**Kick-off: heated process bowl for the 200 mm spin rinse dryer**

Wafer fabs that run these dryers need a spare process bowl: the fixed chamber in which a turning rotor of wafers is rinsed with deionised water, then dried in hot nitrogen. We expect to sell 150 a year. It is a premium product, and cleanliness and fit come before cost.

**Fixed by the machine.** Angles run anticlockwise from the lowest point, looking into the mouth. Distances run forward from the drive mount's face. The mouth is tilted up 10°.
- Front plate: the bowl bolts to its back, at 250 mm, with 12 M5 screws on a 344 mm circle, the first at 15°. The door's seal closes on a rounded lip round a 317 mm bore.
- Drive mount: 47 mm shaft opening; eight M5 screws on 121 mm, every 45° from 0°, but 185° instead of 180°; 10.5 mm purge hole at radius 41, 225°.
- Water manifold, 320°: eight headed nozzles fitted from inside through 12 mm holes, 25.4 mm apart, the first at 25.4 mm. Keep a strip 28 mm wide free up to 210 mm.
- Flat gas fitting, 125°: 12 mm ports at 80 and 156 mm, 20 x 2 O-rings, two M4 threads 15 mm apart midway.
- One 12 mm port at 205°, 226 mm.
- Drain hose at the rear: DN40 coupling for 48.3 mm pipe.
- Power: 120 V, at most 5 A, from a 3-pole Universal Mate-N-Lok cap.

**Targets**
- Drain 8 L/min of water at up to 80 °C, and 180 L/min of nitrogen, with at most 20 mbar in the bowl.
- Wetted faces Ra 0.5 µm or smoother.
- Wall round the rotor at 50 °C or more after five minutes' drying, from 20 °C.
- Safe with one temperature control stuck.
- IEC 60335-1: 100 N pull on any cord, earth path under 0.1 ohm. Unplugging pulls 50 N.
- Temperature controls replaceable without disturbing the wetted side.
- At most 7 kg, within 310 mm behind the front plate and 215 mm of the shaft axis.

**Design reasoning**

**What the brief really loads**

Pressure hardly matters. At 20 mbar the hoop stress in a 1.5 mm wall is 0.002 MPa x 158.5 / 1.5 = 0.2 MPa. The cases that shape the bowl are water that must leave without lying anywhere, heat that must reach a wet wall in five minutes, and pulls of 100 N and 50 N on parts fixed to thin sheet. Distances below run forward from the back of the rear wall, and angles as in the brief.

**1. One shell, with no seam between wall, rear and flange**

A rolled wall with a welded rear and flange would put two circular seams of about 1 m each, and a lengthwise one, on the wet side. All would need grinding and polishing. Deep drawing avoids them, but the shell needs a blank of about 660 mm, a draw ratio near 2.1, and dies that 150 a year can't repay. I spin it in three stages with anneals between.

- The material is 316L, for deionised water and weldability.
- The sheet is 1.5 mm: 0.324 m² x 1.5 mm x 8,000 kg/m³ = 3.9 kg. At 2 mm the shell gains 1.3 kg and the product reaches 7.1 kg, over the limit.
- Spinning wants generous radii. The rear corner has 8.5 mm on the wet side. The lip has 7 mm there and 5.5 mm behind, which is 3.7 thicknesses.
- The flange is 356 mm across. That leaves 3.25 mm of metal outside each 5.5 mm screw hole, and 3.75 mm between hole and lip.

**2. Getting water out of the rotor's reach**

A plain outlet at the rear would drain the tilted bowl, but the water would run along the floor under the rotor. A slot along the floor takes it away at once. A folded trough under the slot would need corner seams and a transition to the round hose.

Instead, one 48.3 x 1.6 mm tube is both trough and hose stub. Its axis lies 156 mm from the shaft axis. Along the bowl it is cut open to lie on the wall; behind the rear wall it stays round for 29 mm, to take the coupling.

- The slot is as wide as the tube's bore, 45.1 mm, so their edges meet within 0.15 mm before blending and leave no ledge.
- It runs to 220 mm, past the last nozzle at 203 mm. The tilt brings water back from the last 30 mm. The trough's floor lies 20 mm below the bore.
- The open trough has about 690 mm² below its cut edges, so when it runs full, 8 L/min needs only 0.19 m/s.
- A round outlet through the rear wall keeps the full bore open into the stub. Nitrogen at 180 L/min leaves at 1.9 m/s, a velocity pressure of about 2 Pa.
- A cap of the bowl's own sheet closes the front end. It ends 27 mm behind the flange.

**3. A flat gas fitting on a round wall**

Across a 24 mm O-ring the wall falls away by 0.45 mm, nearly all of the 0.5 mm squeeze. Each port therefore gets a turned 316L seat, welded in and milled so that it never stands inside the bore. Its 30 mm land stands 2 mm above the wall, 1 mm clear of the studs' feet. Both lands are cut after welding in one set-up, so that they share a plane. A groove 2.7 wide and 1.5 deep squeezes the 2 mm ring by 25%.

The M4 studs are welded on by capacitor discharge. Bolts through the wall would add two leak paths and two crevices.

**4. Heat from outside, on the straight wall**

The nitrogen alone can't do it: 180 L/min carries about 3.6 W/K, so even cooling by 50 K gives up only 180 W. A bonded silicone heater mat gives 400 W at 120 V, or 3.3 A, inside the 5 A allowed.

In five minutes that is 120 kJ. The straight wall and the mat take about 1.9 kJ/K, so they would rise some 60 K without losses. With losses I estimate 54 to 59 °C, still to be tested.

- The mat runs from 10° to 350° and from 12 to 243 mm, on the straight wall only. It has about 0.2 W/cm², and half as much again on the 69 mm between nozzles and drain, which lose heat to bare wall on both sides.
- Wound evenly, that strip may reach only 45 °C, 5 K short. With 400 W in all, the denser winding gives it 1.45 times the heat, and the rest 4% less. Its rise of 25 K becomes 25 x 1.45 = 36 K if all of it comes from the strip's own wire, and still 30 K if only half does.
- Two silicone sponge covers, 4 mm thick with a glass-cloth face, keep the heat in. They butt at 66°, clear of every window.
- The manifold's strip has to stay bare.

**5. Two switches, so that one may stick**

A thermostat on the mat opens at 80 °C. A separate manual-reset cut-out opens at 120 °C, 40 K above the hottest rinse. Moulding them into the mat would mean scrapping the heater with a failed switch. Here each lies on the mat between nuts on two M3 weld studs, and its wires push on.

A folded 304 cover, 56 x 160 mm, encloses them at 300°, between two flange screws. It stands on two 25 mm posts and presses its rim 0.5 mm into the sponge. Serrated washers under its screws earth it, and the bowl's earth has its own stud.

**6. Keeping pulls off the terminals**

- The cord leaves through an M12 gland in the cover. A 100 N pull straight back, shared by two posts, puts 50 N x 25 mm = 1.25 N·m at each post's foot. The M4 thread alone would see 1,250 / 3.0 = 420 MPa there, so the posts must sit tight on the studs' feet. The standard pulls in the worst direction, though: sideways, the cord leaves the gland 52 mm behind the rear post and loads it with 100 x 152 / 100 = 152 N, or up to 3.8 N·m. The cover therefore needs thicker studs, or a further post by the gland, and this joint is the first to test.
- The plug is held by a P-clip round its neck, on an M4 stud of its own with an 8 mm spacer. The plug's axis runs 15.6 mm above the stud's weld, so unplugging bends it with 50 N x 15.6 mm = 0.78 N·m, or 260 MPa in the thread alone; the spacer too must sit tight. The clip's eye is 18 mm from the stud, so 50 N also twists it with 0.9 N·m. Only the tightened nut and serrated washer resist that. Their grip must be worked out; if it falls short, the clip needs a stop against turning.

**How each piece is made at 150 a year**

- Bowl: spun, trimmed, stress-relieved so that the slot doesn't spring, then opened for drain and seats. Screw, shaft and nozzle holes follow after welding; the screw holes and the shaft hole share one set-up, to 0.25 mm position.
- Drain pipe: sawn from stock tube and opened on the mill.
- Drain cap: cut from sheet.
- Port seats: turned from bar, then milled to the bore's curve.
- Blanket covers: cut flat from cured sheet and wrapped.
- Terminal cover: laser-cut, with four flanges folded on the brake.
- Bought: heater mat, thermostat, cut-out, weld studs, nuts, screws, posts, spacer, washers, earth lug, gland, cord, plug and P-clip.

**Order of assembly**

1. TIG-weld pipe, cap and seats to the bowl with argon backing; blend the wet side.
2. Cut the machine's holes, and the seats' lands and grooves. Weld on the studs, leak-test, polish and electropolish.
3. Bond on the mat and both covers with neutral-curing silicone, which spares the terminals.
4. Bolt on thermostat and cut-out, fit the posts, connect the link and the mat's live lead, and tie the mat's leads to the front post.
5. Fit the gland in the terminal cover and thread the cord out through it.
6. With the cover beside its place, connect earth, neutral and live; then screw it down.
7. Fit the plug to the cord, clip it to its stud, and test resistance, earth and insulation.

**Check against the brief**

- Machine interfaces: met in nominal sizes, and with 3.3 A of the 5 A allowed; hole positions are inspected on each bowl.
- Drainage: to be tested with the machine's hose; the areas leave ample room.
- 20 mbar: about 0.02 mbar of velocity pressure at the outlet; the hose's share to be tested.
- Finish: Ra 0.4 µm specified for the bore; to be measured at the welds and in the trough too.
- 50 °C wall: missed at the nozzle row, which I estimate at 35 to 40 °C. The strip between nozzles and drain, with its denser winding, should reach 50 to 56 °C. Before release both the wall there and the hotter wire must be tested. The gas seats and the 205° port also lie on bare patches, 30 to 49 mm wide, where 50 °C isn't shown: their warming must be worked out, and the mat wound more densely round them if need be. The rest is to be tested too. The buyer must also say whether 35 to 40 °C will do at the nozzle row, where the machine's manifold leaves no room for a mat and the model has none.
- One control stuck: covered by the second switch. The mat's wire should reach about 145 °C, 25 K above the cut-out's 120 °C, and where it is wound denser 120 + 1.5 x 25 = about 160 °C, against some 200 °C that silicone stands; to be tested.
- Cord pull, plug pull and earth path: to be tested, the first once the cover is better held, the second once the clip's grip is worked out.
- Replaceable controls: met; two cover screws, then two nuts and two push-on ends for each.
- Mass: met, about 5.8 kg of the 7 kg allowed.
- Room: met, 279 of 310 mm long and 192 of 215 mm from the axis at the cover's screw heads.
- Cost: not costed.

Trade-offs, some still open:
- The rear wall and trough have no heater of their own. This stays open until the buyer says whether the 50 °C applies there.
- Drain and terminal cover stand out past the flange, so the bowl goes on only from behind.
- A bare port stud bends at about 40 N on its tip (40 x 19 / 3.0 = 250 MPa), so both need caps for shipping, which aren't in the model yet.
- A failed mat has to be peeled off with its covers.

design.py (build123d, millimetres) builds the pieces and their assembly, and ends with product, the parts list, where each made piece names the folder of its shop programs. Its other words: bodies: what moves as one, the first standing still; joins: how the copies of a body hold; after: joints that move first; flexible: thin and springy; cables: drawn only; order: each copy with the way it comes from, and how far; stands: false if it is held, hung or bolted down; mounted: what a wall, door or bench holds; along: threaded on before the wire is fixed; part_of: the larger machine; in_place: wound, tied or threaded where it sits; yearly: how many are made in a year; spec: the ratings, loads, sizes and flows of such a product; harnesses: wires and cables with their ends, holds and runs, cut to length; tolerances: datums, sizes and fits that matter, by piece.

FILE: design.py
"""Process bowl of a spin rinse dryer, with its drain trough and heater blanket."""
import math

from build123d import *


# Bowl. In its own frame z runs from the back of the rear wall to the mouth, and angles anticlockwise from the drain.
SHEET = 1.5  # spinning thins the wall, which is drawn even
BORE_R, FLANGE_R, DEPTH = 158.5, 178, 250
WALL_R = BORE_R + SHEET
CORNER_R, LIP_R = 8.5, 7  # both on the wet side; the door's seal bears on the lip
FLAT_R, DISH = 87.5, 1  # the rear wall is flat under the seal plate, and rises by DISH degrees beyond it
SCREW_D = 5.5  # clears M5 and No. 10 screws
FLANGE_PCD, FLANGE_HOLES = 344, 12
DRIVE_PCD, DRIVE_ANGLES = 121, (0, 45, 90, 135, 185, 225, 270, 315)  # the hole at 185 keys the drive
SHAFT_D, SHAFT_CSK = 47, 48.5
PURGE_D, PURGE_R, PURGE_ANGLE = 10.5, 41, 225

# Ports in the wall
PORT_D = 12
# The machine's eight headed nozzles screw through from the wet side, and clamp its manifold and gasket to the wall
NOZZLE_ANGLE, NOZZLE_PITCH, NOZZLES = 320, 25.4, 8
FRONT_ANGLE, FRONT_Z = 205, 226
PORTS = [(NOZZLE_ANGLE, NOZZLE_PITCH * (i + 1)) for i in range(NOZZLES)] + [(FRONT_ANGLE, FRONT_Z)]
SEAT_ANGLE, SEAT_MID, SEAT_PITCH = 125, 118, 76
SEAT_ZS = (SEAT_MID - SEAT_PITCH / 2, SEAT_MID + SEAT_PITCH / 2)

# Seats for the gas fittings. Heights count from the outside of the wall.
SEAT_D, SEAT_PLAY = 44, 0.1
SEAT_CSK, SEAT_RIM = 46, 0.5  # the seat's 90 degree shoulder lies in the wall's countersink
SEAT_FLAT_D, SEAT_FLAT_H, SEAT_RAMP = 36, -1.4, 25  # the flat on the wet side, and the slope round it
LAND_D, LAND_H = 30, 2  # a flat fitting bears here, 1 above the studs' feet
GROOVE_D, GROOVE_W, GROOVE_DEPTH = 24, 2.7, 1.5  # squeezes the fitting's O-ring 20 x 2 by 25%, 78% full

# Threads as diameter and pitch; weld studs to ISO 13918 as thread and length; nuts as thread, across flats and height
M3, M4, M12 = (3, 0.5), (4, 0.7), (12, 1.5)
PORT_STUD, STUD_PITCH = (M4, 20), 15
SHORT_STUD, DISC_STUD = (M4, 10), (M3, 8)
FOOT_OVER, FOOT_H, TIP = 1.5, 1, 0.4  # a stud's foot is so much wider than its thread
FOOT_R = WALL_R - 0.04  # where a small flat foot beds into the wall's curve
EARTH_NUT, DISC_NUT, GLAND_NUT, POST = (M4, 7, 3.2), (M3, 5.5, 2.4), (M12, 15, 3), (M4, 7, 25)

# Drain
PIPE_D, PIPE_WALL = 48.3, 1.6  # 1-1/2 inch pipe to ISO 1127: takes a DN40 drain coupling
PIPE_BORE = PIPE_D - 2 * PIPE_WALL
DRAIN_X, TROUGH_L, STUB_L = 156, 220, 29
SLOT_CORNER = 2  # the cutter's radius
SADDLE_X = math.sqrt(WALL_R**2 - (PIPE_BORE / 2) ** 2)  # where the opened pipe lies on the wall
SADDLE_Z = (DRAIN_X - PIPE_D / 2 - FLAT_R) * math.tan(math.radians(DISH))  # and on the rear wall
SADDLE_R = CORNER_R + SHEET

# Blanket: a heater mat, vulcanised and flash-tested as one piece, under two covers that keep its heat in
MAT_T, MAT_Z = 1.5, (12, 243)  # on the straight wall only; wired all over at 0.19 W/cm2, but from nozzles to drain at 0.28
COVER_T, COVER_Z = 4, (3, 243)  # its cloth face is left smooth
COVER_R = WALL_R + MAT_T
BLANKET_R = COVER_R + COVER_T
BLANKET_GAP, SEAM_ANGLE, SEAM_GAP = 10, 66, 0.03  # the gaps are degrees to each side of the drain and of the seam

# Terminal box: thermostat and cut-out lie on the heated mat, and unbolt and unplug under a cover
BOX_ANGLE, BOX_Z = 300, 140  # between two screws of the flange
BOX_W, BOX_L, BOX_T, BOX_BEND, BOX_SLIT = 56, 160, 1.5, 1.5, 0.5  # its width takes the flag ends, 16 long, on the discs' tabs
BOX_H, BOX_RIM_R = FOOT_H + POST[2] + BOX_T, BLANKET_R - 0.5  # it seats on its posts, with its rim pressed into the blanket
BOX_RELIEF = BOX_BEND + BOX_T + 1
POST_PITCH, POST_HOLE = 100, 4.5
POST_ZS = (BOX_Z - POST_PITCH / 2, BOX_Z + POST_PITCH / 2)
SCREW_L, HEAD_D, HEAD_H, SOCKET_AF = 8, 7, 4, 3
CUT_OUT_Z, THERMOSTAT_Z, PATCH_Z, EARTH_Z = (BOX_Z + along for along in (-22, 22, 66, -66))
DISC_D, DISC_H, BUTTON_D, BUTTON_H = 15, 12, 4, 4
EAR_PITCH, EAR_W, EAR_T, EAR_HOLE = 24, 7, 0.5, 3.4
EAR_H = FOOT_H + DISC_NUT[2]  # the ears lie on the first nuts
EAR_ZS = [z + side * EAR_PITCH / 2 for z in (CUT_OUT_Z, THERMOSTAT_Z) for side in (-1, 1)]
TAB_SPAN, TAB_W, TAB_T = 28, 4.8, 0.8
PATCH = (24, 16, 2.5)  # the mat's leads are vulcanised in under it
WASHER_T, LUG_D, LUG_HOLE, LUG_T, LUG_L, LUG_TURN = 0.5, 8, 4.3, 0.8, 15, -45
LUG_H = FOOT_H + EARTH_NUT[2]  # the lug lies on the first nut

# Mains cord, gripped by a gland in the cover's rear end. It turns away from the manifold, and in service rises to its plug
CORD_D, CORD_Z, CORD_ANGLES = 6.8, 12, (255, 270, 285)
GLAND_H, GLAND_HOLE, GLAND_Z = 15, 12.2, BOX_Z - BOX_L / 2
GLAND_THREAD_L, GLAND_HEX_H, GLAND_CAP_D, GLAND_CAP_Z, GLAND_L = 8, 3.5, 16.8, 5.5, 22

# The plug takes the machine's 3-pole Universal Mate-N-Lok cap. Its hood ends in a neck that grips the cord
PLUG, PLUG_EDGE, PLUG_KEY = (27, 20, 8), 1, 1.5
POLE_D, POLE_PITCH, POLE_DEPTH, PIN_D, PIN_LS = 4, 6.35, 9, 2.1, (5.5, 8, 5.5)  # the earth pin, in the middle, makes first and breaks last
HOOD_L, HOOD_H, HOOD_EDGE, NECK_D, NECK_L, COLLAR_D, COLLAR_L = 18, 13, 3, 12, 15, 14, 2
LATCH_L, LATCH_W, LATCH_T, LATCH_GAP, BARB_L, BARB_H = 18, 4, 1.2, 1.5, 3, 0.8

# A P-clip round that neck takes the pull of the machine's harness. Its spacer keeps the plug off the blanket
CLIP_STUD, CLIP_SPACER = (M4, 16), (M4, 7, 8)
CLIP_W, CLIP_BAND, CLIP_REACH, CLIP_HOLE = 12, 0.6, 18, 4.3
CLIP_ANGLE, CLIP_Z = 240, CORD_Z + CLIP_REACH  # between two screws of the flange
CLIP_H, CLIP_T, CLIP_R = FOOT_H + CLIP_SPACER[2], 2 * CLIP_BAND, NECK_D / 2 + CLIP_BAND

# Windows in the blanket: angle, z, width, length, corner radius
STUD_WINDOW = (SEAT_ANGLE, SEAT_MID, 30, 118, 6)
SEAT_WINDOWS = [(SEAT_ANGLE, z, 46, 34, 6) for z in SEAT_ZS]
SEAT_RELIEFS = [(SEAT_ANGLE, z, 49, 49, 24) for z in SEAT_ZS]  # clear the welds, and are filled with adhesive
MANIFOLD_NOTCH = (NOZZLE_ANGLE, 100, 30, 236, 6)
FRONT_NOTCH = (FRONT_ANGLE, FRONT_Z, 32, 50, 6)
BOX_WINDOW = (BOX_ANGLE, BOX_Z, 34, BOX_L - 10, 4)
CLIP_WINDOW = (CLIP_ANGLE, CLIP_Z, 12, 12, 3.5)
STUD_HOLES = [(BOX_ANGLE, z, size, size, 3.5) for size, zs in ((8, EAR_ZS), (12, (*POST_ZS, EARTH_Z))) for z in zs]

# Its plies: inner radius, thickness, first and last angle, first and last z, windows
THROUGH_BOTH = [MANIFOLD_NOTCH, FRONT_NOTCH, STUD_WINDOW, CLIP_WINDOW]
MAT = (WALL_R, MAT_T, (BLANKET_GAP, 360 - BLANKET_GAP), MAT_Z, [*THROUGH_BOTH, *SEAT_RELIEFS, *STUD_HOLES])
SHORT_COVER = (COVER_R, COVER_T, (BLANKET_GAP, SEAM_ANGLE - SEAM_GAP), COVER_Z, [])
LONG_COVER = (COVER_R, COVER_T, (SEAM_ANGLE + SEAM_GAP, 360 - BLANKET_GAP), COVER_Z, [*THROUGH_BOTH, *SEAT_WINDOWS, BOX_WINDOW])

ROLL = 192
POSE = Pos(0, DEPTH, FLANGE_R) * Rot(X=90) * Rot(Z=ROLL)
BASE, TOP = (Align.CENTER, Align.CENTER, Align.MIN), (Align.CENTER, Align.CENTER, Align.MAX)
GLAND_SEAT = Pos(0, -BOX_L / 2, GLAND_H) * Rot(X=90)  # on the terminal cover
CLIP_EYE = Pos(0, -CLIP_REACH, CLIP_R)  # on the plug's clip


def on_wall(angle, z, r=WALL_R):
    """A place on the side of the bowl: x runs round it, y to the mouth, z outward."""
    return Rot(Z=angle) * Pos(r, 0, z) * Plane.YZ.location


def wet_line():
    """The inside of the bowl, from the axis to the edge of the flange."""
    rise = (BORE_R - FLAT_R) * math.tan(math.radians(DISH))
    with BuildLine() as line:
        FilletPolyline((0, SHEET), (FLAT_R, SHEET), (BORE_R, SHEET + rise), (BORE_R, DEPTH), (FLANGE_R, DEPTH), radius=(0, CORNER_R, LIP_R))
    return line.wire()


def make_bowl():
    wet = wet_line()
    with BuildPart() as bowl:
        with BuildSketch(Plane.XZ):
            make_face(wet.offset_2d(SHEET, side=Side.RIGHT).edges())
        revolve()
        # The trough's slot, and the outlet in the rear wall
        with BuildSketch(Plane(on_wall(0, TROUGH_L / 2, DRAIN_X))):
            slot = Rectangle(PIPE_BORE, TROUGH_L)
            fillet(slot.vertices().group_by(Axis.Y)[-1], SLOT_CORNER)
        extrude(amount=PIPE_D / 2, mode=Mode.SUBTRACT)
        with Locations((DRAIN_X, 0)):
            Cylinder(PIPE_BORE / 2, 2 * SADDLE_R, align=BASE, mode=Mode.SUBTRACT)
        # Rear wall: shaft seal, its gas purge, and the screws of the drive
        with Locations((0, 0, SHEET)):
            CounterSinkHole(SHAFT_D / 2, SHAFT_CSK / 2, SHEET, 90)
            with PolarLocations(PURGE_R, 1, PURGE_ANGLE):
                Hole(PURGE_D / 2, SHEET)
            with Locations([Rot(Z=a) * Pos(DRIVE_PCD / 2, 0) for a in DRIVE_ANGLES]):
                Hole(SCREW_D / 2, SHEET)
        # Flange: the screws straddle the drain
        with Locations((0, 0, DEPTH)), PolarLocations(FLANGE_PCD / 2, FLANGE_HOLES, 180 / FLANGE_HOLES):
            Hole(SCREW_D / 2, SHEET)
        # Wall: spray nozzles, front port, and the openings for the seats
        with Locations([on_wall(*port) for port in PORTS]):
            Hole(PORT_D / 2, 2 * SHEET)
        with Locations([on_wall(SEAT_ANGLE, z) for z in SEAT_ZS]):
            CounterSinkHole(SEAT_D / 2, SEAT_CSK / 2, 3 * SHEET, 90)
    return bowl.part


def make_port_seat():
    r, rim = (SEAT_D - SEAT_PLAY) / 2, SEAT_CSK / 2
    ramp_end = SEAT_FLAT_H - (r - SEAT_FLAT_D / 2) * math.tan(math.radians(SEAT_RAMP))
    with BuildPart() as seat:
        with BuildSketch(Plane.XZ):
            Polygon((0, SEAT_FLAT_H), (SEAT_FLAT_D / 2, SEAT_FLAT_H), (r, ramp_end), (r, r - rim), (rim, 0), (rim, SEAT_RIM),
                    (LAND_D / 2, SEAT_RIM), (LAND_D / 2, LAND_H), (0, LAND_H), align=None)
        revolve()
        with Locations((0, 0, -WALL_R)):
            Cylinder(BORE_R, SEAT_CSK, rotation=(90, 0, 0), mode=Mode.SUBTRACT)
        with BuildSketch(Plane.XY.offset(LAND_H)):
            Circle(GROOVE_D / 2)
            Circle(GROOVE_D / 2 - GROOVE_W, mode=Mode.SUBTRACT)
        extrude(amount=-GROOVE_DEPTH, mode=Mode.SUBTRACT)
        Hole(PORT_D / 2)
    return seat.part


def make_drain_pipe():
    with BuildPart() as pipe:
        with BuildSketch(Plane.XY.offset(-STUB_L)):
            Circle(PIPE_D / 2)
            Circle(PIPE_BORE / 2, mode=Mode.SUBTRACT)
        extrude(amount=STUB_L + TROUGH_L)
        with BuildSketch(Plane.XZ), Locations((SADDLE_X - DRAIN_X, SADDLE_Z)):
            RectangleRounded(PIPE_D, DEPTH, SADDLE_R, align=(Align.MAX, Align.MIN))
        extrude(amount=PIPE_D, both=True, mode=Mode.SUBTRACT)
    return pipe.part


def make_drain_cap():
    with BuildPart() as cap:
        with BuildSketch():
            Circle(PIPE_D / 2)
            with Locations((-DRAIN_X, 0)):
                Circle(WALL_R, mode=Mode.SUBTRACT)
        extrude(amount=SHEET)
    return cap.part


def ply(r, thickness, angles, zs, windows):
    """A sheet of silicone that is wrapped round the bowl."""
    with BuildPart() as sheet:
        with BuildSketch(Plane.XZ.rotated((0, 0, angles[0]))), Locations((r, zs[0])):
            Rectangle(thickness, zs[1] - zs[0], align=Align.MIN)
        revolve(revolution_arc=angles[1] - angles[0])
        for angle, z, width, length, corner in windows:
            with BuildSketch(Plane(on_wall(angle, z, r))):
                RectangleRounded(width, length, corner)
            extrude(amount=2 * COVER_T, both=True, mode=Mode.SUBTRACT)
    return sheet.part


def make_heater_mat():
    with BuildPart() as mat:  # its wire lies sealed inside and is not drawn
        add(ply(*MAT))
        with BuildSketch(Plane(on_wall(BOX_ANGLE, PATCH_Z, COVER_R + PATCH[2]))):
            RectangleRounded(*PATCH)
        extrude(amount=-PATCH[2] - MAT_T / 2)
    return mat.part


def make_short_cover():
    return ply(*SHORT_COVER)


def make_long_cover():
    return ply(*LONG_COVER)


def make_terminal_cover():
    with BuildPart() as cover:
        Box(BOX_W, BOX_L, BOX_H, align=BASE)
        fillet(cover.edges().group_by(Axis.Z)[-1], BOX_BEND + BOX_T)
        Box(BOX_W - 2 * BOX_T, BOX_L - 2 * BOX_T, BOX_H - BOX_T, align=BASE, mode=Mode.SUBTRACT)
        fillet(cover.edges(Select.LAST).group_by(Axis.Z)[-1], BOX_BEND)
        # Corners: a relief where the bends meet, and a slit between the flanges
        with Locations((0, 0, BOX_H)):
            with GridLocations(BOX_W, BOX_L, 2, 2):
                Box(2 * BOX_RELIEF, 2 * BOX_RELIEF, BOX_RELIEF, align=TOP, mode=Mode.SUBTRACT)
            with GridLocations(BOX_W - 2 * BOX_T - BOX_SLIT, BOX_L, 2, 2):
                Box(BOX_SLIT, 2 * BOX_RELIEF, BOX_H, align=TOP, mode=Mode.SUBTRACT)
            with GridLocations(0, POST_PITCH, 1, 2):
                Hole(POST_HOLE / 2, BOX_T)
        with Locations((0, 0, -FOOT_R)):
            Cylinder(BOX_RIM_R, BOX_L, rotation=(90, 0, 0), mode=Mode.SUBTRACT)
        with Locations(GLAND_SEAT):
            Hole(GLAND_HOLE / 2, BOX_T)
    return cover.part


def make_disc(button=False):
    """A bimetal disc switch. Its ears are drawn as fitted, sprung 0.3 down, so that they press its face on the mat."""
    with BuildPart() as disc:
        Cylinder(DISC_D / 2, DISC_H, align=BASE)
        with BuildSketch(Plane.XY.offset(FOOT_R + EAR_H - COVER_R)):
            SlotCenterToCenter(EAR_PITCH, EAR_W, rotation=90)
            with GridLocations(0, EAR_PITCH, 1, 2):
                Circle(EAR_HOLE / 2, mode=Mode.SUBTRACT)
        extrude(amount=EAR_T)
        with Locations((0, 0, DISC_H)):
            Box(TAB_SPAN, TAB_W, TAB_T, align=TOP)
            if button:
                Cylinder(BUTTON_D / 2, BUTTON_H, align=BASE)
    return disc.part


def make_weld_stud(thread, length):
    with BuildPart() as stud:
        Cylinder((thread[0] + FOOT_OVER) / 2, FOOT_H, align=BASE)
        Cylinder(thread[0] / 2, length, align=BASE)
        chamfer(stud.edges().sort_by(Axis.Z)[-1], TIP)
    return stud.part


def make_nut(thread, flats, height):
    with BuildPart() as nut:
        with BuildSketch():
            RegularPolygon(flats / 2, 6, major_radius=False)
            Circle(thread[0] / 2, mode=Mode.SUBTRACT)
        extrude(amount=height)
    return nut.part


def make_cover_screw():
    with BuildPart() as screw:
        Cylinder(M4[0] / 2, SCREW_L, align=TOP)
        Cylinder(HEAD_D / 2, HEAD_H, align=BASE)
        with BuildSketch(Plane.XY.offset(HEAD_H)):
            RegularPolygon(SOCKET_AF / 2, 6, major_radius=False)
        extrude(amount=-HEAD_H / 2, mode=Mode.SUBTRACT)
    return screw.part


def make_cord_gland():
    with BuildPart() as gland:
        add(make_nut(M12, GLAND_NUT[1], GLAND_HEX_H))
        with Locations((0, 0, -GLAND_THREAD_L)):
            Cylinder(M12[0] / 2, GLAND_THREAD_L + GLAND_CAP_Z, align=BASE)
        with Locations((0, 0, GLAND_CAP_Z)):
            Cylinder(GLAND_CAP_D / 2, GLAND_L - GLAND_CAP_Z, align=BASE)
        fillet(gland.edges().sort_by(Axis.Z)[-1], GLAND_HEX_H)
        Hole(CORD_D / 2)
    return gland.part


def make_lock_washer():
    with BuildPart() as washer:  # its teeth are drawn flat
        Cylinder(LUG_D / 2, WASHER_T, align=BASE)
        Hole(LUG_HOLE / 2)
    return washer.part


def make_earth_lug():
    with BuildPart() as lug:
        with BuildSketch():
            Circle(LUG_D / 2)
            Rectangle(LUG_D / 2, LUG_L, align=(Align.CENTER, Align.MIN))
            Circle(LUG_HOLE / 2, mode=Mode.SUBTRACT)
        extrude(amount=LUG_T)
        with Locations((0, LUG_L, LUG_D / 4)):
            Cylinder(LUG_D / 4, LUG_L / 2, rotation=(90, 0, 0), align=BASE)
    return lug.part


def make_plug_clip():
    with BuildPart() as clip:  # the nut draws the band's two ends together; they are drawn as one
        with BuildSketch():
            Circle(CLIP_W / 2)
            Rectangle(CLIP_W, CLIP_REACH, align=(Align.CENTER, Align.MAX))
            Circle(CLIP_HOLE / 2, mode=Mode.SUBTRACT)
        extrude(amount=CLIP_T)
        with Locations(CLIP_EYE * Rot(Y=90)):
            Cylinder(CLIP_R, CLIP_W)
            Hole(NECK_D / 2)
    return clip.part


def make_plug():
    """The cord enters its neck at the origin, and the pins look along -x."""
    nose, side = -NECK_L - HOOD_L - PLUG[0], PLUG[1] / 2
    root, inner, outer = nose + LATCH_L, side + LATCH_GAP, side + LATCH_GAP + LATCH_T
    with BuildPart() as plug:
        with Locations((-NECK_L - HOOD_L / 2, 0)):
            Box(HOOD_L, PLUG[1], HOOD_H)
        chamfer(plug.edges().filter_by(Axis.Z).group_by(Axis.X)[-1], HOOD_EDGE)
        with Locations(Plane.YZ):
            Cylinder(NECK_D / 2, NECK_L, align=TOP)
            Cylinder(COLLAR_D / 2, COLLAR_L, align=TOP)
            Hole(CORD_D / 2, NECK_L)
        with BuildSketch(Plane.YZ.offset(nose)):
            RectangleRounded(*PLUG[1:], PLUG_EDGE)
        extrude(amount=PLUG[0])
        with BuildSketch():
            Polygon((root + LATCH_T, side), (root + LATCH_T, outer), (nose + BARB_L, outer), (nose + BARB_L, outer + BARB_H),
                    (nose, outer), (nose, inner), (root, inner), (root, side), align=None)
            mirror(about=Plane.XZ)
        extrude(amount=LATCH_W / 2, both=True)
        with Locations((nose + POLE_DEPTH / 2, -POLE_PITCH, PLUG[2] / 2)):
            Box(POLE_DEPTH, PLUG_KEY, PLUG_KEY)
        for pole, length in enumerate(PIN_LS, -1):
            with Locations(Plane.YZ.offset(nose) * Pos(pole * POLE_PITCH, 0, POLE_DEPTH)):
                Cylinder(POLE_D / 2, POLE_DEPTH, align=TOP, mode=Mode.SUBTRACT)
                Cylinder(PIN_D / 2, length, align=TOP)
    return plug.part


def in_box(z, height=0):
    """A place on the middle line of the terminal box, above the studs' welds."""
    return POSE * on_wall(BOX_ANGLE, z, FOOT_R + height)


def on_clip_stud(height=0):
    return POSE * on_wall(CLIP_ANGLE, CLIP_Z, FOOT_R + height)


CORD_END = on_clip_stud(CLIP_H) * CLIP_EYE * Pos((NECK_L + COLLAR_L) / 2, 0)

if __name__ == "__main__":
    seat, post, washer, screw = make_port_seat(), make_nut(*POST), make_lock_washer(), make_cover_screw()
    port_stud, short_stud, disc_stud = (make_weld_stud(*size) for size in (PORT_STUD, SHORT_STUD, DISC_STUD))
    earth_nut, disc_nut = make_nut(*EARTH_NUT), make_nut(*DISC_NUT)
    assembly = Compound(children=[
        POSE * make_bowl(),  # Bowl-1
        POSE * Pos(DRAIN_X, 0, 0) * make_drain_pipe(),  # Drain pipe-1
        POSE * Pos(DRAIN_X, 0, TROUGH_L) * make_drain_cap(),  # Drain cap-1
        *[POSE * on_wall(SEAT_ANGLE, z) * seat for z in SEAT_ZS],  # Port seat
        *[POSE * on_wall(SEAT_ANGLE, SEAT_MID + side * STUD_PITCH / 2, FOOT_R) * port_stud for side in (-1, 1)],  # Port stud
        in_box(EARTH_Z) * short_stud,  # Earth stud-1
        *[in_box(z) * short_stud for z in POST_ZS],  # Post stud
        *[in_box(z) * disc_stud for z in EAR_ZS],  # Disc stud
        on_clip_stud() * make_weld_stud(*CLIP_STUD),  # Clip stud-1
        POSE * make_heater_mat(),  # Heater mat-1
        POSE * make_short_cover(),  # Short cover-1
        POSE * make_long_cover(),  # Long cover-1
        POSE * on_wall(BOX_ANGLE, THERMOSTAT_Z, COVER_R) * make_disc(),  # Thermostat-1
        POSE * on_wall(BOX_ANGLE, CUT_OUT_Z, COVER_R) * make_disc(button=True),  # Thermal cut-out-1
        *[in_box(z, h) * disc_nut for h in (FOOT_H, EAR_H + EAR_T) for z in EAR_ZS],  # Disc nut
        *[in_box(EARTH_Z, h) * earth_nut for h in (FOOT_H, LUG_H + LUG_T + WASHER_T)],  # Earth nut
        in_box(EARTH_Z, LUG_H) * Rot(Z=LUG_TURN) * make_earth_lug(),  # Earth lug-1
        in_box(EARTH_Z, LUG_H + LUG_T) * washer,  # Lock washer-1
        *[in_box(z, FOOT_H) * post for z in POST_ZS],  # Cover post
        in_box(BOX_Z) * make_terminal_cover(),  # Terminal cover-1
        in_box(BOX_Z) * GLAND_SEAT * make_cord_gland(),  # Cord gland-1
        in_box(BOX_Z) * GLAND_SEAT * Pos(0, 0, -BOX_T - GLAND_NUT[2]) * make_nut(*GLAND_NUT),  # Gland nut-1
        *[in_box(z, BOX_H) * washer for z in POST_ZS],  # Lock washer
        *[in_box(z, BOX_H + WASHER_T) * screw for z in POST_ZS],  # Cover screw
        on_clip_stud(FOOT_H) * make_nut(*CLIP_SPACER),  # Clip spacer-1
        on_clip_stud(CLIP_H) * make_plug_clip(),  # Plug clip-1
        on_clip_stud(CLIP_H + CLIP_T) * washer,  # Lock washer-4
        on_clip_stud(CLIP_H + CLIP_T + WASHER_T) * earth_nut,  # Clip nut-1
        CORD_END * make_plug(),  # Plug-1
    ])


def point(angle, z, r, across=0):
    return list((POSE * on_wall(angle, z, r) * Pos(across, 0)).position)


def outward(angle):
    return list(Plane(POSE * on_wall(angle, 0)).z_dir)


FORWARD, BACK, OUT, ACROSS = [0, -1, 0], [0, 1, 0], outward(BOX_ANGLE), outward(BOX_ANGLE + 90)

# Wiring: live and neutral run along the side of the box that is away from the manifold, earth and the link along the other
VOLTS, WATTS, MM2 = 120, 400, 0.75
AMPS = round(WATTS / VOLTS, 1)
TAB_H, FLAG_X = MAT_T + DISC_H - TAB_T / 2, 12
BYPASS, LANE, LOW, HIGH = 11, 20, 8, 21  # wires pass the rear post, and keep clear of the mat and of the cover's rim and top
GRIP_OUT, JACKET_IN = GLAND_L - 3, GLAND_THREAD_L + 4  # the gland's cap grips the jacket, which ends inside the box
LEAD_X, LEAD_H, LEAD_PITCH, TIE_H = 6.3, MAT_T + PATCH[2] / 2, 2.5, 13
BARREL = in_box(EARTH_Z, LUG_H) * Rot(Z=LUG_TURN) * Pos(0, LUG_L, LUG_D / 4)


def via(z, across, height):
    return point(BOX_ANGLE, z, FOOT_R + height, across)


def flag(disc, z, side, out):
    """A fully insulated, nickel-plated flag end for 150 C, on one of a disc's tabs."""
    return {"on": disc, "by": f"flag {TAB_W}", "at": via(z, side * FLAG_X, TAB_H), "out": out, "row": ACROSS}


def bullet(out, mate):
    """Half of the neutral's insulated pair, for 150 C. The cord has the socket, and neither half fits a tab."""
    return {"by": "bullet", "at": via(BOX_Z, -LANE, LOW), "out": out, "mates": mate}


def wire(net, first, last, colour, amps=AMPS):
    return [net, first, last, f"{MM2} mm2 {colour} silicone", amps]


def threaded(thread, male, first, last):
    return [{"male": male, "d": thread[0], "pitch": thread[1], "from": [0, 0, first], "to": [0, 0, last]}]


def weld_stud(thread, length):
    return {"bought": f"weld stud ISO 13918 PT M{thread[0]}x{length} A4", **A4, "grams": round(thread[0] ** 2 * length / 150, 1), "threads": threaded(thread, True, FOOT_H, length)}


def copies(piece, *numbers):
    return [f"{piece}-{n}" for n in numbers]


STEEL = {"material": "stainless steel 316L", "finish": "polished stainless steel"}
A4 = {"material": "stainless steel 316", "finish": "stainless steel"}
SILICONE = {"material": "silicone", "finish": "#b03a20 rubber"}  # the covers are silicone sponge with a glass-cloth face
WETTED = ["Bowl-1", "Drain pipe-1", "Drain cap-1", "Port seat-1", "Port seat-2"]
PORT_STUDS, BOX_STUDS = copies("Port stud", 1, 2), ["Earth stud-1", *copies("Post stud", 1, 2), *copies("Disc stud", 1, 2, 3, 4)]
BOLT_HOLES = [*[Rot(Z=a) * Pos(DRIVE_PCD / 2, 0, SHEET / 2) for a in DRIVE_ANGLES],
              *[Rot(Z=360 * (i + 0.5) / FLANGE_HOLES) * Pos(FLANGE_PCD / 2, 0, DEPTH - SHEET / 2) for i in range(FLANGE_HOLES)]]
OUTLET = point(0, SHEET - STUB_L, DRAIN_X)
product = {
    "name": "Spin rinse dryer bowl with heater blanket",
    "yearly": 150,
    "part_of": "spin rinse dryer",
    "stands": False,
    "mounted": ["Bowl-1"],
    "pieces": {
        "Bowl": {"folder": "bowl", **STEEL},
        "Drain pipe": {"folder": "drain_pipe", **STEEL},
        "Drain cap": {"folder": "drain_cap", **STEEL},
        "Port seat": {"folder": "port_seat", **STEEL},
        "Short cover": {"folder": "short_cover", **SILICONE},
        "Long cover": {"folder": "long_cover", **SILICONE},
        "Terminal cover": {"folder": "terminal_cover", "material": "stainless steel 304", "finish": "stainless steel"},
        "Port stud": weld_stud(*PORT_STUD),  # their nuts come with the machine's gas fitting
        "Earth stud": weld_stud(*SHORT_STUD),
        "Post stud": weld_stud(*SHORT_STUD),
        "Disc stud": weld_stud(*DISC_STUD),
        "Clip stud": weld_stud(*CLIP_STUD),
        "Earth nut": {"bought": "ISO4032 M4", "finish": "stainless steel"},
        "Disc nut": {"bought": "ISO4032 M3", "finish": "stainless steel"},
        "Clip nut": {"bought": "ISO4032 M4", "finish": "stainless steel"},
        "Cover screw": {"bought": f"ISO4762 M4x{SCREW_L}", "finish": "stainless steel"},
        "Cover post": {"bought": f"hexagon spacer M4 x {POST[2]}, tapped through, A4", **A4, "grams": 6, "threads": threaded(M4, False, 0, POST[2])},
        "Earth lug": {"bought": "ring terminal M4 for 0.75 mm2", "material": "copper", "finish": "tin", "grams": 1},
        "Lock washer": {"bought": "serrated lock washer DIN 6798 A 4.3 A4", **A4, "grams": 0.2},  # those under the screws earth the cover
        "Heater mat": {"bought": "silicone heater mat on glass cloth, wire-wound, 1.5 times as densely from nozzles to drain, vulcanised, with leads, 120 V 400 W", **SILICONE, "grams": 450},
        # The wall's warmest place is near 90 C, the top of its range, as the thermostat opens; a drying run of 5 minutes ends before that
        "Thermostat": {"bought": "bimetal disc thermostat, opens at 80 C, 250 V 10 A, 100000 cycles", "finish": "white ceramic", "grams": 5},
        "Thermal cut-out": {"bought": "bimetal disc thermal cut-out, manual reset, opens at 120 C, 250 V 10 A", "finish": "white ceramic", "grams": 5},
        "Cord gland": {"bought": "GLAND M12", "finish": "grey plastic"},
        "Gland nut": {"bought": "lock nut M12 x 1.5 for cable gland", "material": "brass", "finish": "nickel", "grams": 2, "threads": threaded(M12, False, 0, GLAND_NUT[2])},
        "Clip spacer": {"bought": f"hexagon spacer M4 x {CLIP_SPACER[2]}, tapped through, A4", **A4, "grams": 2, "threads": threaded(M4, False, 0, CLIP_SPACER[2])},
        "Plug clip": {"bought": f"P-clip {NECK_D} x {CLIP_W} for M4, band {CLIP_BAND}, A4", **A4, "grams": 4, "flexible": True},
        "Plug": {"bought": "3-pole latching plug with cord grip, polarised, leading earth pin, 6.35 pitch, 600 V 15 A", "material": "PA6 V0", "finish": "white plastic", "grams": 8},
    },
    "bodies": {"bowl": ["Bowl-1"]},
    "joins": [
        # TIG with argon backing, blended on the wet side; the beads are not drawn
        *[[copy, "Bowl-1", "weld"] for copy in WETTED[1:]], ["Drain cap-1", "Drain pipe-1", "weld"],
        # Capacitor discharge, which leaves the wet side unmarked
        *[["Bowl-1", copy, "weld"] for copy in [*PORT_STUDS, *BOX_STUDS, "Clip stud-1"]],
        # Neutral-curing (alkoxy) silicone adhesive, which spares the terminals; it also seals the terminal cover's corners
        ["Heater mat-1", "Bowl-1", "glue"], ["Short cover-1", "Heater mat-1", "glue"], ["Long cover-1", "Heater mat-1", "glue"], ["Short cover-1", "Long cover-1", "glue"],
        ["Plug clip-1", "Plug-1", "clamp"],
    ],
    # The machine's fused relay feeds the plug. Live: plug, cut-out, link, thermostat, mat. Neutral: back through the bullet pair. Earth: to a stud of its own.
    "harnesses": [
        # Its bow lets either flag come off its tab
        {"name": "Link", "after": "Cover post-2",
         "ends": {"cut-out": flag("Thermal cut-out-1", CUT_OUT_Z, 1, FORWARD), "thermostat": flag("Thermostat-1", THERMOSTAT_Z, 1, BACK)},
         "runs": [["cut-out", 40, via(BOX_Z, LANE, TAB_H), "thermostat"]],
         "wires": [wire("L_LINK", "cut-out.1", "thermostat.1", "black")]},
        # They climb the front post, where an ETFE tie holds them off the mat and keeps any pull from its patch
        {"name": "Mat leads", "after": "Cover post-2",
         "ends": {"mat": {"on": "Heater mat-1", "by": "lead", "at": via(PATCH_Z - PATCH[1] / 2, -LEAD_X, LEAD_H), "out": BACK, "row": ACROSS, "pitch": LEAD_PITCH},
                  "thermostat": flag("Thermostat-1", THERMOSTAT_Z, -1, FORWARD),
                  "neutral": bullet(FORWARD, "Cord.neutral")},
         "holds": {"tie": {"tie": "Cover post-2", "at": via(POST_ZS[1], -LEAD_X, TIE_H), "along": OUT}},
         "runs": [["mat", 15.5, "tie"], ["tie", 33, "thermostat"], ["tie", 52, "neutral"]],
         "wires": [wire("L_MAT", "thermostat.1", "mat.2", "red"), wire("N", "mat.1", "neutral.1", "white")]},
        # It is threaded out through the gland before its plug goes on. The cores let the cover lie beside the box, and the earth has the most slack
        {"name": "Cord", "after": "Earth lug-1",
         "ends": {"plug": {"on": "Plug-1", "drawn": "Plug-1", "by": "Mate-N-Lok 3", "amps": 15, "at": list(CORD_END.position), "out": outward(CLIP_ANGLE + 90), "fitted_in_place": True, "after": "@plug"},
                  "jacket": {"by": "strip", "at": via(GLAND_Z + JACKET_IN, 0, GLAND_H), "along": FORWARD},
                  "cut-out": flag("Thermal cut-out-1", CUT_OUT_Z, -1, FORWARD),
                  "neutral": bullet(BACK, "Mat leads.neutral"),
                  "earth": {"on": "Earth stud-1", "drawn": "Earth lug-1", "by": "ring M4", "at": list(BARREL.position), "out": list(Plane(BARREL).y_dir)}},
         "holds": {"gland": {"by": "Cord gland-1", "at": via(GLAND_Z - GRIP_OUT, 0, GLAND_H), "along": FORWARD}},
         "runs": [["plug", 195, *[point(angle, CORD_Z, FOOT_R + CLIP_H + CLIP_R) for angle in CORD_ANGLES], "gland", GRIP_OUT + JACKET_IN, "jacket"],
                  ["jacket", 80, via(POST_ZS[0], -BYPASS, GLAND_H), via(EAR_ZS[0], -LANE, HIGH), via(EAR_ZS[1], -LANE, HIGH), "cut-out"],
                  ["jacket", 62, via(POST_ZS[0], -BYPASS, TAB_H), via(EAR_ZS[0], -LANE, LOW), "neutral"],
                  ["jacket", 95, via(POST_ZS[0], BYPASS, HIGH), via(EAR_ZS[0], LANE, HIGH), via(EAR_ZS[0], LANE, LOW), "earth"]],
         "cables": [{"kind": f"3x{MM2} silicone cord", "d": CORD_D, "from": "plug", "to": "jacket",
                     "cores": [["L", "1", "1", "black", AMPS], ["PE", "2", "2", "green-yellow", 0], ["N", "3", "3", "white", AMPS]]}],
         "wires": [wire("L", "jacket.1", "cut-out.1", "black"), wire("PE", "jacket.2", "earth.1", "green-yellow", 0), wire("N", "jacket.3", "neutral.1", "white")]},
    ],
    "order": [
        {"put": ["Bowl-1"]},
        {"put": ["Drain pipe-1"], "from": outward(0), "travel": 60},
        {"put": ["Drain cap-1"], "from": outward(0), "travel": 40},
        *[{"put": put, "from": outward(SEAT_ANGLE), "travel": 30} for put in (copies("Port seat", 1, 2), PORT_STUDS)],
        {"put": BOX_STUDS, "from": OUT, "travel": 30},
        {"put": ["Clip stud-1"], "from": outward(CLIP_ANGLE), "travel": 30},
        {"put": ["Heater mat-1"], "in_place": "wound"},  # wrapped once round
        {"put": ["Short cover-1"], "from": outward(SEAM_ANGLE / 2), "travel": 60},
        {"put": ["Long cover-1"], "in_place": "wound"},  # wrapped once round
        *[{"put": put, "from": OUT, "travel": 30} for put in (
            copies("Disc nut", 1, 2, 3, 4), ["Thermostat-1", "Thermal cut-out-1"], copies("Disc nut", 5, 6, 7, 8), copies("Cover post", 1, 2))],
        {"group": "lid", "steps": [{"put": ["Terminal cover-1"]}, {"put": ["Cord gland-1"], "from": BACK, "travel": 20}, {"put": ["Gland nut-1"], "from": FORWARD, "travel": 20}]},
        *[{"put": put, "from": OUT, "travel": 40} for put in (
            ["Earth nut-1"], ["Earth lug-1"], ["Lock washer-1"], ["Earth nut-2"], ["@lid"], copies("Lock washer", 2, 3), copies("Cover screw", 1, 2))],
        {"group": "plug", "steps": [{"put": ["Plug-1"]}, {"put": ["Plug clip-1"], "in_place": "opened"}]},
        *[{"put": [copy], "from": outward(CLIP_ANGLE), "travel": 30} for copy in ("Clip spacer-1", "@plug", "Lock washer-4", "Clip nut-1")],
    ],
    "tolerances": {
        # The screw holes and the shaft's hole are cut in one set-up, after welding
        "Bowl": {"general": "ISO 2768-cL", "datums": [[0, FLANGE_PCD / 2, DEPTH], [0, SHAFT_D / 2, SHEET / 4]],
                 "features": [{"at": [0, BORE_R, DEPTH / 2], "size": [-0.8, 0.8], "ra": 0.4}, {"at": [0, WALL_R, DEPTH / 2], "size": [-0.8, 0.8]},
                              {"at": [0, FLAT_R / 2, 0], "place": 0.8}, {"at": [0, SHAFT_D / 2, SHEET / 4], "size": "H11"},
                              *[{"at": list(hole.position), "d": SCREW_D, "size": "H12", "position": 0.25} for hole in BOLT_HOLES],
                              *[{"at": list(on_wall(SEAT_ANGLE, z, BORE_R).position), "d": SEAT_D, "size": "H10"} for z in SEAT_ZS]]},
    },
    "spec": {
        "size": [2 * FLANGE_R, DEPTH + STUB_L, 2 * FLANGE_R], "grams": 5800,
        "wafer": 200, "wetted": WETTED, "meets": ["DI water", "N2"], "bar": 0.02, "range_c": [20, 90], "use": "wet", "celsius": [5, 90],
        # In service the machine's door, shaft seal and fittings shut the other openings
        "flows": [{"of": "water", "bar": 0.02, "in": point(*PORTS[0], BORE_R), "out": OUTLET, "bore": 10},
                  {"of": "water", "bar": 0.02, "in": point(0, TROUGH_L - PIPE_D, DRAIN_X), "out": OUTLET, "bore": 38},
                  {"of": "nitrogen", "bar": 0.02, "in": point(SEAT_ANGLE, SEAT_ZS[1], BORE_R), "out": OUTLET, "bore": 10}],
        "volts": VOLTS, "watts": WATTS, "hot": {"Heater mat-1": 160},  # its densest winding, as the cut-out opens
        "loads": [{"on": "Cord gland-1", "newtons": 100, "way": BACK},  # the pull on the cord, to IEC 60335-1
                  {"on": "Plug-1", "newtons": 50, "way": outward(CLIP_ANGLE - 90)}],  # drawing off the machine's cap
        "mates": [["Bowl-1", f"PCD {FLANGE_PCD}"], ["Bowl-1", f"PCD {DRIVE_PCD}"], ["Drain pipe-1", "pipe 48.3"], *[[copy, "M4"] for copy in PORT_STUDS],
                  ["Bowl-1", "headed nozzles"], *[[copy, "flat fitting with O-ring"] for copy in copies("Port seat", 1, 2)]],
    },
}
